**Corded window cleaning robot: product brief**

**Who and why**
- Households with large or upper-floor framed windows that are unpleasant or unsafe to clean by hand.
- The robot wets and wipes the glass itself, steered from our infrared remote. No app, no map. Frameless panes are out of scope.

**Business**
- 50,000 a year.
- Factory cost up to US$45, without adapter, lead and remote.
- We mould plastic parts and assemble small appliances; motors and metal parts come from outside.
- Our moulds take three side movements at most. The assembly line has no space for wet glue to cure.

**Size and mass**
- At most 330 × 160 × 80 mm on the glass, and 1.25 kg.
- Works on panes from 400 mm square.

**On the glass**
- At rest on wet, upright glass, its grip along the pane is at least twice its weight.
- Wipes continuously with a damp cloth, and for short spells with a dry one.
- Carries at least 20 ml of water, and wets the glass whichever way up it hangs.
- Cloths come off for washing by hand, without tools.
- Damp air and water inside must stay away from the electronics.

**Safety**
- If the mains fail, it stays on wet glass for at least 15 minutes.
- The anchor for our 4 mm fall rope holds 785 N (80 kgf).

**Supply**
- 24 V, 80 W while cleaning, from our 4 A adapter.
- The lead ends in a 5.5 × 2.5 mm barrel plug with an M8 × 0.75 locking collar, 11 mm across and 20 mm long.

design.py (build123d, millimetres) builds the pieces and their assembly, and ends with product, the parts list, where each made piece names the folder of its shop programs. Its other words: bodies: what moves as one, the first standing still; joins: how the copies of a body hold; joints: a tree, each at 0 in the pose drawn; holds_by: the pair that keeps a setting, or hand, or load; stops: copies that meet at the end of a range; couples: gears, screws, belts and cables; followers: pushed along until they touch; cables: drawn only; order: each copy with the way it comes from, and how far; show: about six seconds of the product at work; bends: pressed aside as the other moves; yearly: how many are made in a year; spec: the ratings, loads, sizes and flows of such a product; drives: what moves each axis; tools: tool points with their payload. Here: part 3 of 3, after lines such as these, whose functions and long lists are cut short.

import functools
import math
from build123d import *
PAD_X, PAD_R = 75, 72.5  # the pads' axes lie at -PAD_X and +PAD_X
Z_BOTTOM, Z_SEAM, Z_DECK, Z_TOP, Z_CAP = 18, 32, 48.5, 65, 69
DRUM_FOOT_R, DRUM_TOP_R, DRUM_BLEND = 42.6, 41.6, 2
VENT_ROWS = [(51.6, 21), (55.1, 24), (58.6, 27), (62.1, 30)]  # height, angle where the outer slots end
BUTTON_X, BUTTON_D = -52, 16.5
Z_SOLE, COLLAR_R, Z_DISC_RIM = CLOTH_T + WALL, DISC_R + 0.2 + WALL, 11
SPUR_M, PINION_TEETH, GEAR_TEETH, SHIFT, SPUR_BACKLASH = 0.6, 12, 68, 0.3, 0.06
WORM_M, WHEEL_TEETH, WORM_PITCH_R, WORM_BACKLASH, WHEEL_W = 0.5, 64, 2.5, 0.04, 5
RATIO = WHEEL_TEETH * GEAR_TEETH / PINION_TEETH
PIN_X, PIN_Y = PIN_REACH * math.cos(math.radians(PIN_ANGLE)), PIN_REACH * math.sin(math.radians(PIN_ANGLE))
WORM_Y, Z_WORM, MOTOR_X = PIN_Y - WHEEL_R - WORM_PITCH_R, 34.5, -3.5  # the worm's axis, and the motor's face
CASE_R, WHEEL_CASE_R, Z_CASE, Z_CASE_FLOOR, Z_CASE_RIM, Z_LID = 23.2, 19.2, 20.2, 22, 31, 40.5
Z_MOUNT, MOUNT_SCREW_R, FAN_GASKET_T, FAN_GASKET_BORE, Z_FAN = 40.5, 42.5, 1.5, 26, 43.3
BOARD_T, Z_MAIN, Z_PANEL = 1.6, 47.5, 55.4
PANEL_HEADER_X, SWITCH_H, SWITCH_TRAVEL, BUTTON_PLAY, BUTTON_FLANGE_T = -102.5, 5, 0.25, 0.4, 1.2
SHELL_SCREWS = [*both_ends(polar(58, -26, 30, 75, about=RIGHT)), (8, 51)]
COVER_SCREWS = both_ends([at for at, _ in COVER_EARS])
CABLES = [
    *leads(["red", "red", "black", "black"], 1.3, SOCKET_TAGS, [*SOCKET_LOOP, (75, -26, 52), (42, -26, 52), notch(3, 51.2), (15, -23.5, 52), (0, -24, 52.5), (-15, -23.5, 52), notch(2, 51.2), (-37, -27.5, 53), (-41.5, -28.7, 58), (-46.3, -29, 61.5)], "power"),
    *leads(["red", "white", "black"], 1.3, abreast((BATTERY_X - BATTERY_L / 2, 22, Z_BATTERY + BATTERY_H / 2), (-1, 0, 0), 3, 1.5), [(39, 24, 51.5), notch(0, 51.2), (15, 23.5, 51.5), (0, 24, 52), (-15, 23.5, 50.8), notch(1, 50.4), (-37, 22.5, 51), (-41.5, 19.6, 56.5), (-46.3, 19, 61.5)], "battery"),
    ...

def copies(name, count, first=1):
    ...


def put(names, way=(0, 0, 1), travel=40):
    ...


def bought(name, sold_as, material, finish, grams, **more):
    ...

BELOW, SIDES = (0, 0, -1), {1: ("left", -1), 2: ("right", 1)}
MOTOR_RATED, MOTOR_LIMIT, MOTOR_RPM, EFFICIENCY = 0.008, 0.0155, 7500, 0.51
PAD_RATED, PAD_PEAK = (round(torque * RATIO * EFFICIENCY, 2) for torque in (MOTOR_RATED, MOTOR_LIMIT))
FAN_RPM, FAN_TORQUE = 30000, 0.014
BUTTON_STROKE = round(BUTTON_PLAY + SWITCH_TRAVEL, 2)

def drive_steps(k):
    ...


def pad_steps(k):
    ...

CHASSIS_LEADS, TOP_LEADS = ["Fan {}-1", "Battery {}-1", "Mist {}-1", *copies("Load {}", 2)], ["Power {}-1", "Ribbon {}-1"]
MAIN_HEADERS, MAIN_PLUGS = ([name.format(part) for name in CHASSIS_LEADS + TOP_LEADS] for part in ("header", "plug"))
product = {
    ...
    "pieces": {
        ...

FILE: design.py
        **bought("Power header", "JST XH header B4B-XH-A, 4 poles, 3 A a pole", "pa66", "white plastic", 0.4),
        **bought("Fan header", "JST XH header B5B-XH-A, 5 poles, 3 A a pole", "pa66", "white plastic", 0.5),
        **bought("Mist header", "JST XH header B2B-XH-A, 2 poles, 3 A a pole", "pa66", "white plastic", 0.25),
        **bought("Battery header", "JST XH header B3B-XH-A, 3 poles, 3 A a pole", "pa66", "white plastic", 0.3),
        **bought("Load header", "JST PH header B2B-PH-K, 2 poles, 2 A a pole", "pa66", "white plastic", 0.15),
        **bought("Ribbon header", "JST PH header B8B-PH-K, 8 poles, 2 A a pole", "pa66", "white plastic", 0.5),
        **bought("Panel header", "JST PH side-entry header S8B-PH-K, 8 poles, 2 A a pole", "pa66", "white plastic", 0.5),
        **bought("Power plug", "JST XH plug XHP-4 with crimped contacts", "pa66", "white plastic", 0.5),
        **bought("Fan plug", "JST XH plug XHP-5 with crimped contacts", "pa66", "white plastic", 0.6),
        **bought("Mist plug", "JST XH plug XHP-2 with crimped contacts", "pa66", "white plastic", 0.3),
        **bought("Battery plug", "JST XH plug XHP-3 with crimped contacts", "pa66", "white plastic", 0.4),
        **bought("Load plug", "JST PH plug PHR-2 with crimped contacts", "pa66", "white plastic", 0.15),
        **bought("Ribbon plug", "JST PH plug PHR-8 with crimped contacts", "pa66", "white plastic", 0.5),
    },
    "bodies": {
        "chassis": ["Lower body-1"],
        **{f"{side} pad": [f"{name}-{k}" for name in ("Output shaft", "Output gear", "Shaft clip", "Thrust washer", "Suction disc", "Disc driver", "Disc washer", "Disc screw", "Cloth ring", "Cloth", "Hem elastic")] for k, (side, _) in SIDES.items()},
        **{f"{side} worm wheel": [f"Worm wheel-{k}", f"Pinion-{k}"] for k, (side, _) in SIDES.items()},
        **{f"{side} worm": [f"{name}-{k}" for name in ("Drive motor shaft", "Worm", "Worm bearing ring", "Worm clip")] for k, (side, _) in SIDES.items()},
        "fan": ["Fan motor shaft-1", "Impeller-1", "Impeller shroud-1", *copies("Impeller washer", 2), "Impeller nut-1"],
        "button": ["Power button-1"],
        "switch": ["Switch plunger-1"],
    },
    "joins": [
        *[[f"{a}-{k}", f"{b}-{k}", how] for k in SIDES for a, b, how in (
            ("Lower bush", "Gear case", "press"), ("Gear pin", "Gear case", "press"), ("Gear pin", "Gear lid", "press"), ("Upper bush", "Gear lid", "press"),
            ("Worm", "Drive motor shaft", "press"), ("Worm bearing ring", "Worm", "press"), ("Worm clip", "Worm", "snap"), ("Worm wheel", "Pinion", "press"),
            ("Suction disc", "Disc driver", "overmould"), ("Hem elastic", "Cloth", "sew"), ("Shaft clip", "Output shaft", "snap"), ("Cloth ring", "Suction disc", "snap"), ("Seal face", "Seal foam", "glue"))],
        *[[f"Seal foam-{k}", "Lower body-1", "glue"] for k in SIDES],
        ["Impeller-1", "Fan motor shaft-1", "press"],
        ["Impeller shroud-1", "Impeller-1", "weld"],
        ["Tank top-1", "Tank bottom-1", "weld"],
        ["Tank plug-1", "Tank top-1", "press"],
        ["Duct gasket-1", "Duct cover-1", "glue"],
        ["Battery cushion-1", "Top shell-1", "glue"],
        ["Button spring-1", "Panel board-1", "glue"],
        # A patch of thread glue locks each screw that goes into metal
        *[[f"Disc screw-{k}", f"Output shaft-{k}", "glue"] for k in SIDES],
        *[[screw, f"Drive motor-{k}", "glue"] for k in SIDES for screw in copies("Motor screw", 2, 2 * k - 1)],
        *[[screw, "Fan motor-1", "glue"] for screw in copies("Fan screw", 3)],
        *[[header, "Main board-1", "solder"] for header in (*MAIN_HEADERS, "Pressure sensor-1")],
        *[[part, "Panel board-1", "solder"] for part in ("Panel header-1", "Switch body-1")],
        *[[plug, header, "press"] for plug, header in zip([*MAIN_PLUGS, "Ribbon plug-2"], [*MAIN_HEADERS, "Panel header-1"])],
    ],
    "joints": [
        *[{"name": f"{side} pad", "type": "hinge", "on": "chassis", "moves": f"{side} pad", "at": [s * PAD_X, 0, Z_CASE], "axis": [0, 0, 1]} for side, s in SIDES.values()],
        *[{"name": f"{side} worm wheel", "type": "hinge", "on": "chassis", "moves": f"{side} worm wheel", "at": [s * (PAD_X + PIN_X), s * PIN_Y, Z_CASE_RIM], "axis": [0, 0, 1]} for side, s in SIDES.values()],
        *[{"name": f"{side} worm", "type": "hinge", "on": "chassis", "moves": f"{side} worm", "at": [s * (PAD_X + MOTOR_X), s * WORM_Y, Z_WORM], "axis": [s, 0, 0]} for side, s in SIDES.values()],
        {"name": "fan", "type": "hinge", "on": "chassis", "moves": "fan", "at": [0, 0, Z_FAN], "axis": [0, 0, -1]},
        {"name": "button", "type": "slide", "on": "chassis", "moves": "button", "at": [BUTTON_X, 0, Z_TOP], "axis": [0, 0, -1], "range": [0, BUTTON_STROKE], "holds_by": ["Button spring-1", "Power button-1"]},
        {"name": "switch", "type": "slide", "on": "chassis", "moves": "switch", "at": [BUTTON_X, 0, Z_PANEL + BOARD_T + SWITCH_H], "axis": [0, 0, -1], "range": [0, SWITCH_TRAVEL]},
    ],
    "stops": [
        {"joint": "button", "at": 0, "between": ["Power button-1", "Top shell-1"]},
        {"joint": "button", "at": BUTTON_STROKE, "between": ["Power button-1", "Switch plunger-1"]},
        {"joint": "switch", "at": SWITCH_TRAVEL, "between": ["Switch plunger-1", "Switch body-1"]},
    ],
    "followers": [{"joint": "switch", "between": ["Switch plunger-1", "Power button-1"], "toward": -1}],
    "bends": [["Button spring-1", "Power button-1"]],
    "couples": [
        *[{"follows": f"{side} worm wheel", "drive": f"{side} pad", "ratio": -GEAR_TEETH / PINION_TEETH, "between": [f"Pinion-{k}", f"Output gear-{k}"]} for k, (side, _) in SIDES.items()],
        *[{"follows": f"{side} worm", "drive": f"{side} worm wheel", "ratio": -WHEEL_TEETH, "between": [f"Worm-{k}", f"Worm wheel-{k}"]} for k, (side, _) in SIDES.items()],
    ],
    "drives": [
        *[{"joint": f"{side} pad", "by": [f"Drive motor-{k}", f"Drive motor shaft-{k}"], "rated": PAD_RATED, "peak": PAD_PEAK, "speed": round(6 * MOTOR_RPM / RATIO)} for k, (side, _) in SIDES.items()],
        {"joint": "fan", "by": ["Fan motor-1", "Fan motor shaft-1"], "rated": FAN_TORQUE, "peak": 1.5 * FAN_TORQUE, "speed": 6 * FAN_RPM},
    ],
    "tools": [{"on": f"Cloth-{k}", "at": [s * PAD_X, 0, 0], "payload_kg": 0} for k, (_, s) in SIDES.items()],  # the pads wipe, and carry nothing
    # Rails:
    #   Bus, 24 V from the outside adapter of 4 A: power socket, four 1.3 mm wires, J1, 5 A fuse, and a Schottky diode that keeps the battery off a dead or shorted lead.
    #     Cleaning takes 3.3 A (fan 2.25, pads 2 x 0.36, mist and logic 0.1, charger 0.23); with fan and both bridges at their limits the charger pauses, and it is 3.9 A.
    #   Battery, 14.8 V, 800 mAh: three wires with the thermistor's, J2, 3 A fuse. A step-down charger fills it in about three hours, with 0.29 A and then at 4.16 V a cell. Switched off, the board takes a few microamperes from it.
    #   Back-up, 21 V: a step-up converter behind the battery's switch takes the bus over when the adapter fails. The pads stop and the fan holds 24000 rpm:
    #     2500 Pa and 54 N, of which wet glass (friction 0.3) gives 16 N against a weight of 11; 28 W, 2.5 A at most from the pack, for over 20 minutes.
    #   3.3 V from the bus by a step-down converter, 0.2 A for processor, sensors, buzzer and panel.
    # Loads and inputs:
    #   Fan motor, 2.25 A, limited to 2.4 A: its own driver; supply, two grounds, speed signal and tacho by five wires from J3.
    #   Pad motors, 0.4 A rated, limited to 0.7 A: one DRV8870 each, by two wires from J4 (left) and J5 (right); their shunts tell a jam, and the gyro, which stands for encoders, tells the frame.
    #     At rest the bridges short the motors, and with the worms that holds the pads, so there are no brakes.
    #   Mist disc: a transistor and a ringing coil on the bus, by two wires from J6.
    #   Button, four lamps and infrared receiver: panel board, by an eight-wire ribbon from J7. A short press stops the bridges and leaves the fan running.
    #   Pressure sensor, with its port in the duct, and six-axis sensor: on the main board's I2C bus.
    "cables": CABLES,
    "order": [
        {"put": ["Lower body-1"]},
        *[step for k in SIDES for step in (drive_steps(k), put(f"@drive {k}"), put(copies("Case screw", 3, 3 * k - 2)))],
        # Both gear trains are greased. The self-adhesive gasket sticks in its groove; the motors' plugs pass the open slots while the cover is held above, and the slit seals follow
        {"group": "cover", "steps": [{"put": ["Duct cover-1"]}, put("Duct gasket-1", BELOW), put("Sensor seal-1")]},
        put("@cover"),
        put(copies("Cover screw", len(COVER_SCREWS))),
        put(copies("Lead seal", 2)),
        put("Mist gasket-1"),
        put("Mist disc-1"),
        put("Mist gasket-2"),
        {"group": "tank", "steps": [{"put": ["Tank bottom-1"]}, put("Tank felt-1"), put("Tank top-1"), put("Wick-1", BELOW)]},
        put("@tank"),
        put(copies("Tank screw", 2)),
        # The finished fan is spun, and its rim is trimmed to grade G6.3
        {"group": "fan", "steps": [
            {"put": ["Fan mount-1"]},
            put("Fan gasket-1"),
            put(["Fan motor-1", "Fan motor shaft-1"]),
            put(copies("Fan screw", 3), BELOW),
            {"group": "impeller", "steps": [{"put": ["Impeller-1"]}, put("Impeller shroud-1", BELOW)]},
            put("Impeller washer-1", BELOW),
            put("@impeller", BELOW),
            put("Impeller washer-2", BELOW),
            put("Impeller nut-1", BELOW)]},
        put("@fan"),
        put(copies("Mount screw", 4)),
        {"group": "main board", "steps": [{"put": ["Main board-1"]}, put(MAIN_HEADERS), put("Pressure sensor-1", BELOW)]},
        put("@main board"),
        put(copies("Board screw", 4)),
        put(["Battery-1", "Rope pin-1"]),
        put(MAIN_PLUGS[: len(CHASSIS_LEADS)]),
        {"group": "top", "steps": [
            {"put": ["Top shell-1"]},
            put("Fan cap-1"),
            put(copies("Cap screw", 3), BELOW),
            {"put": ["Power socket-1"], "path": [[-14, 0, -0.24], [0, 0, -30]]},
            put("Socket nut-1", (1, 0, 0.017)),
            put(["Power button-1", "Window-1", *copies("Lens", 3), "Battery cushion-1"], BELOW),
            {"group": "panel", "steps": [{"put": ["Panel board-1"]}, put(["Switch body-1", "Switch plunger-1"]), put(["Panel header-1", "Button spring-1"]), put("Ribbon plug-2", (-1, 0, 0))]},
            put("@panel", BELOW),
            put(copies("Panel screw", 4), BELOW)]},
        put(MAIN_PLUGS[len(CHASSIS_LEADS) :]),  # the finished top lies beside the chassis
        put("@top", travel=50),
        put(copies("Shell screw", len(SHELL_SCREWS)), BELOW),
        put("Tank plug-1"),
        *[step for k in SIDES for step in pad_steps(k)],
    ],
    # To step uphill, shown here faster than the control program swings, both motors run the same way: one pad spins, so that it slides easily sideways, and the other turns just as fast as the body swings, and so stands on the glass.
    "show": [
        {"move": {"button": BUTTON_STROKE}, "seconds": 0.4},
        {"move": {"button": 0, "fan": 720}, "seconds": 0.6},
        {"move": {"left pad": 30, "right pad": 170, "fan": 2880}, "seconds": 1.4, "steady": True},
        {"move": {"left pad": -140, "right pad": 140, "fan": 5040}, "seconds": 1.4, "steady": True},
        {"move": {"left pad": -110, "right pad": 310, "fan": 7200}, "seconds": 1.4, "steady": True},
        {"move": {"left pad": -280, "right pad": 280, "fan": 9360}, "seconds": 1.4, "steady": True},
    ],
    "spec": {
        "size": [2 * (PAD_X + PAD_R), 2 * PAD_R, Z_CAP],
        "grams": 1050,
        "volts": 24,
        "watts": 80,
        "loads": [
            {"on": "Rope pin-1", "newtons": 785, "way": [1, 0, 0]},  # the fall rope's 80 kgf
            *[{"on": f"Suction disc-{k}", "newtons": 40, "way": [0, 0, 1]} for k in SIDES],  # the glass's answer to 3800 Pa
            *[{"joint": f"{side} pad", "newton_metres": PAD_PEAK} for side, _ in SIDES.values()],
        ],
        # The pressure is suction, 3800 Pa under the room's; the water, 27 ml, stands in no open passage, and creeps through felt and wick to the mist disc
        "flows": [{"of": "air", "bar": 0.038, "in": [s * (PAD_X + 20), 10, Z_SOLE], "out": [0, DRUM_TOP_R - 0.5, VENT_ROWS[1][0]]} for _, s in SIDES.values()],
    },
}
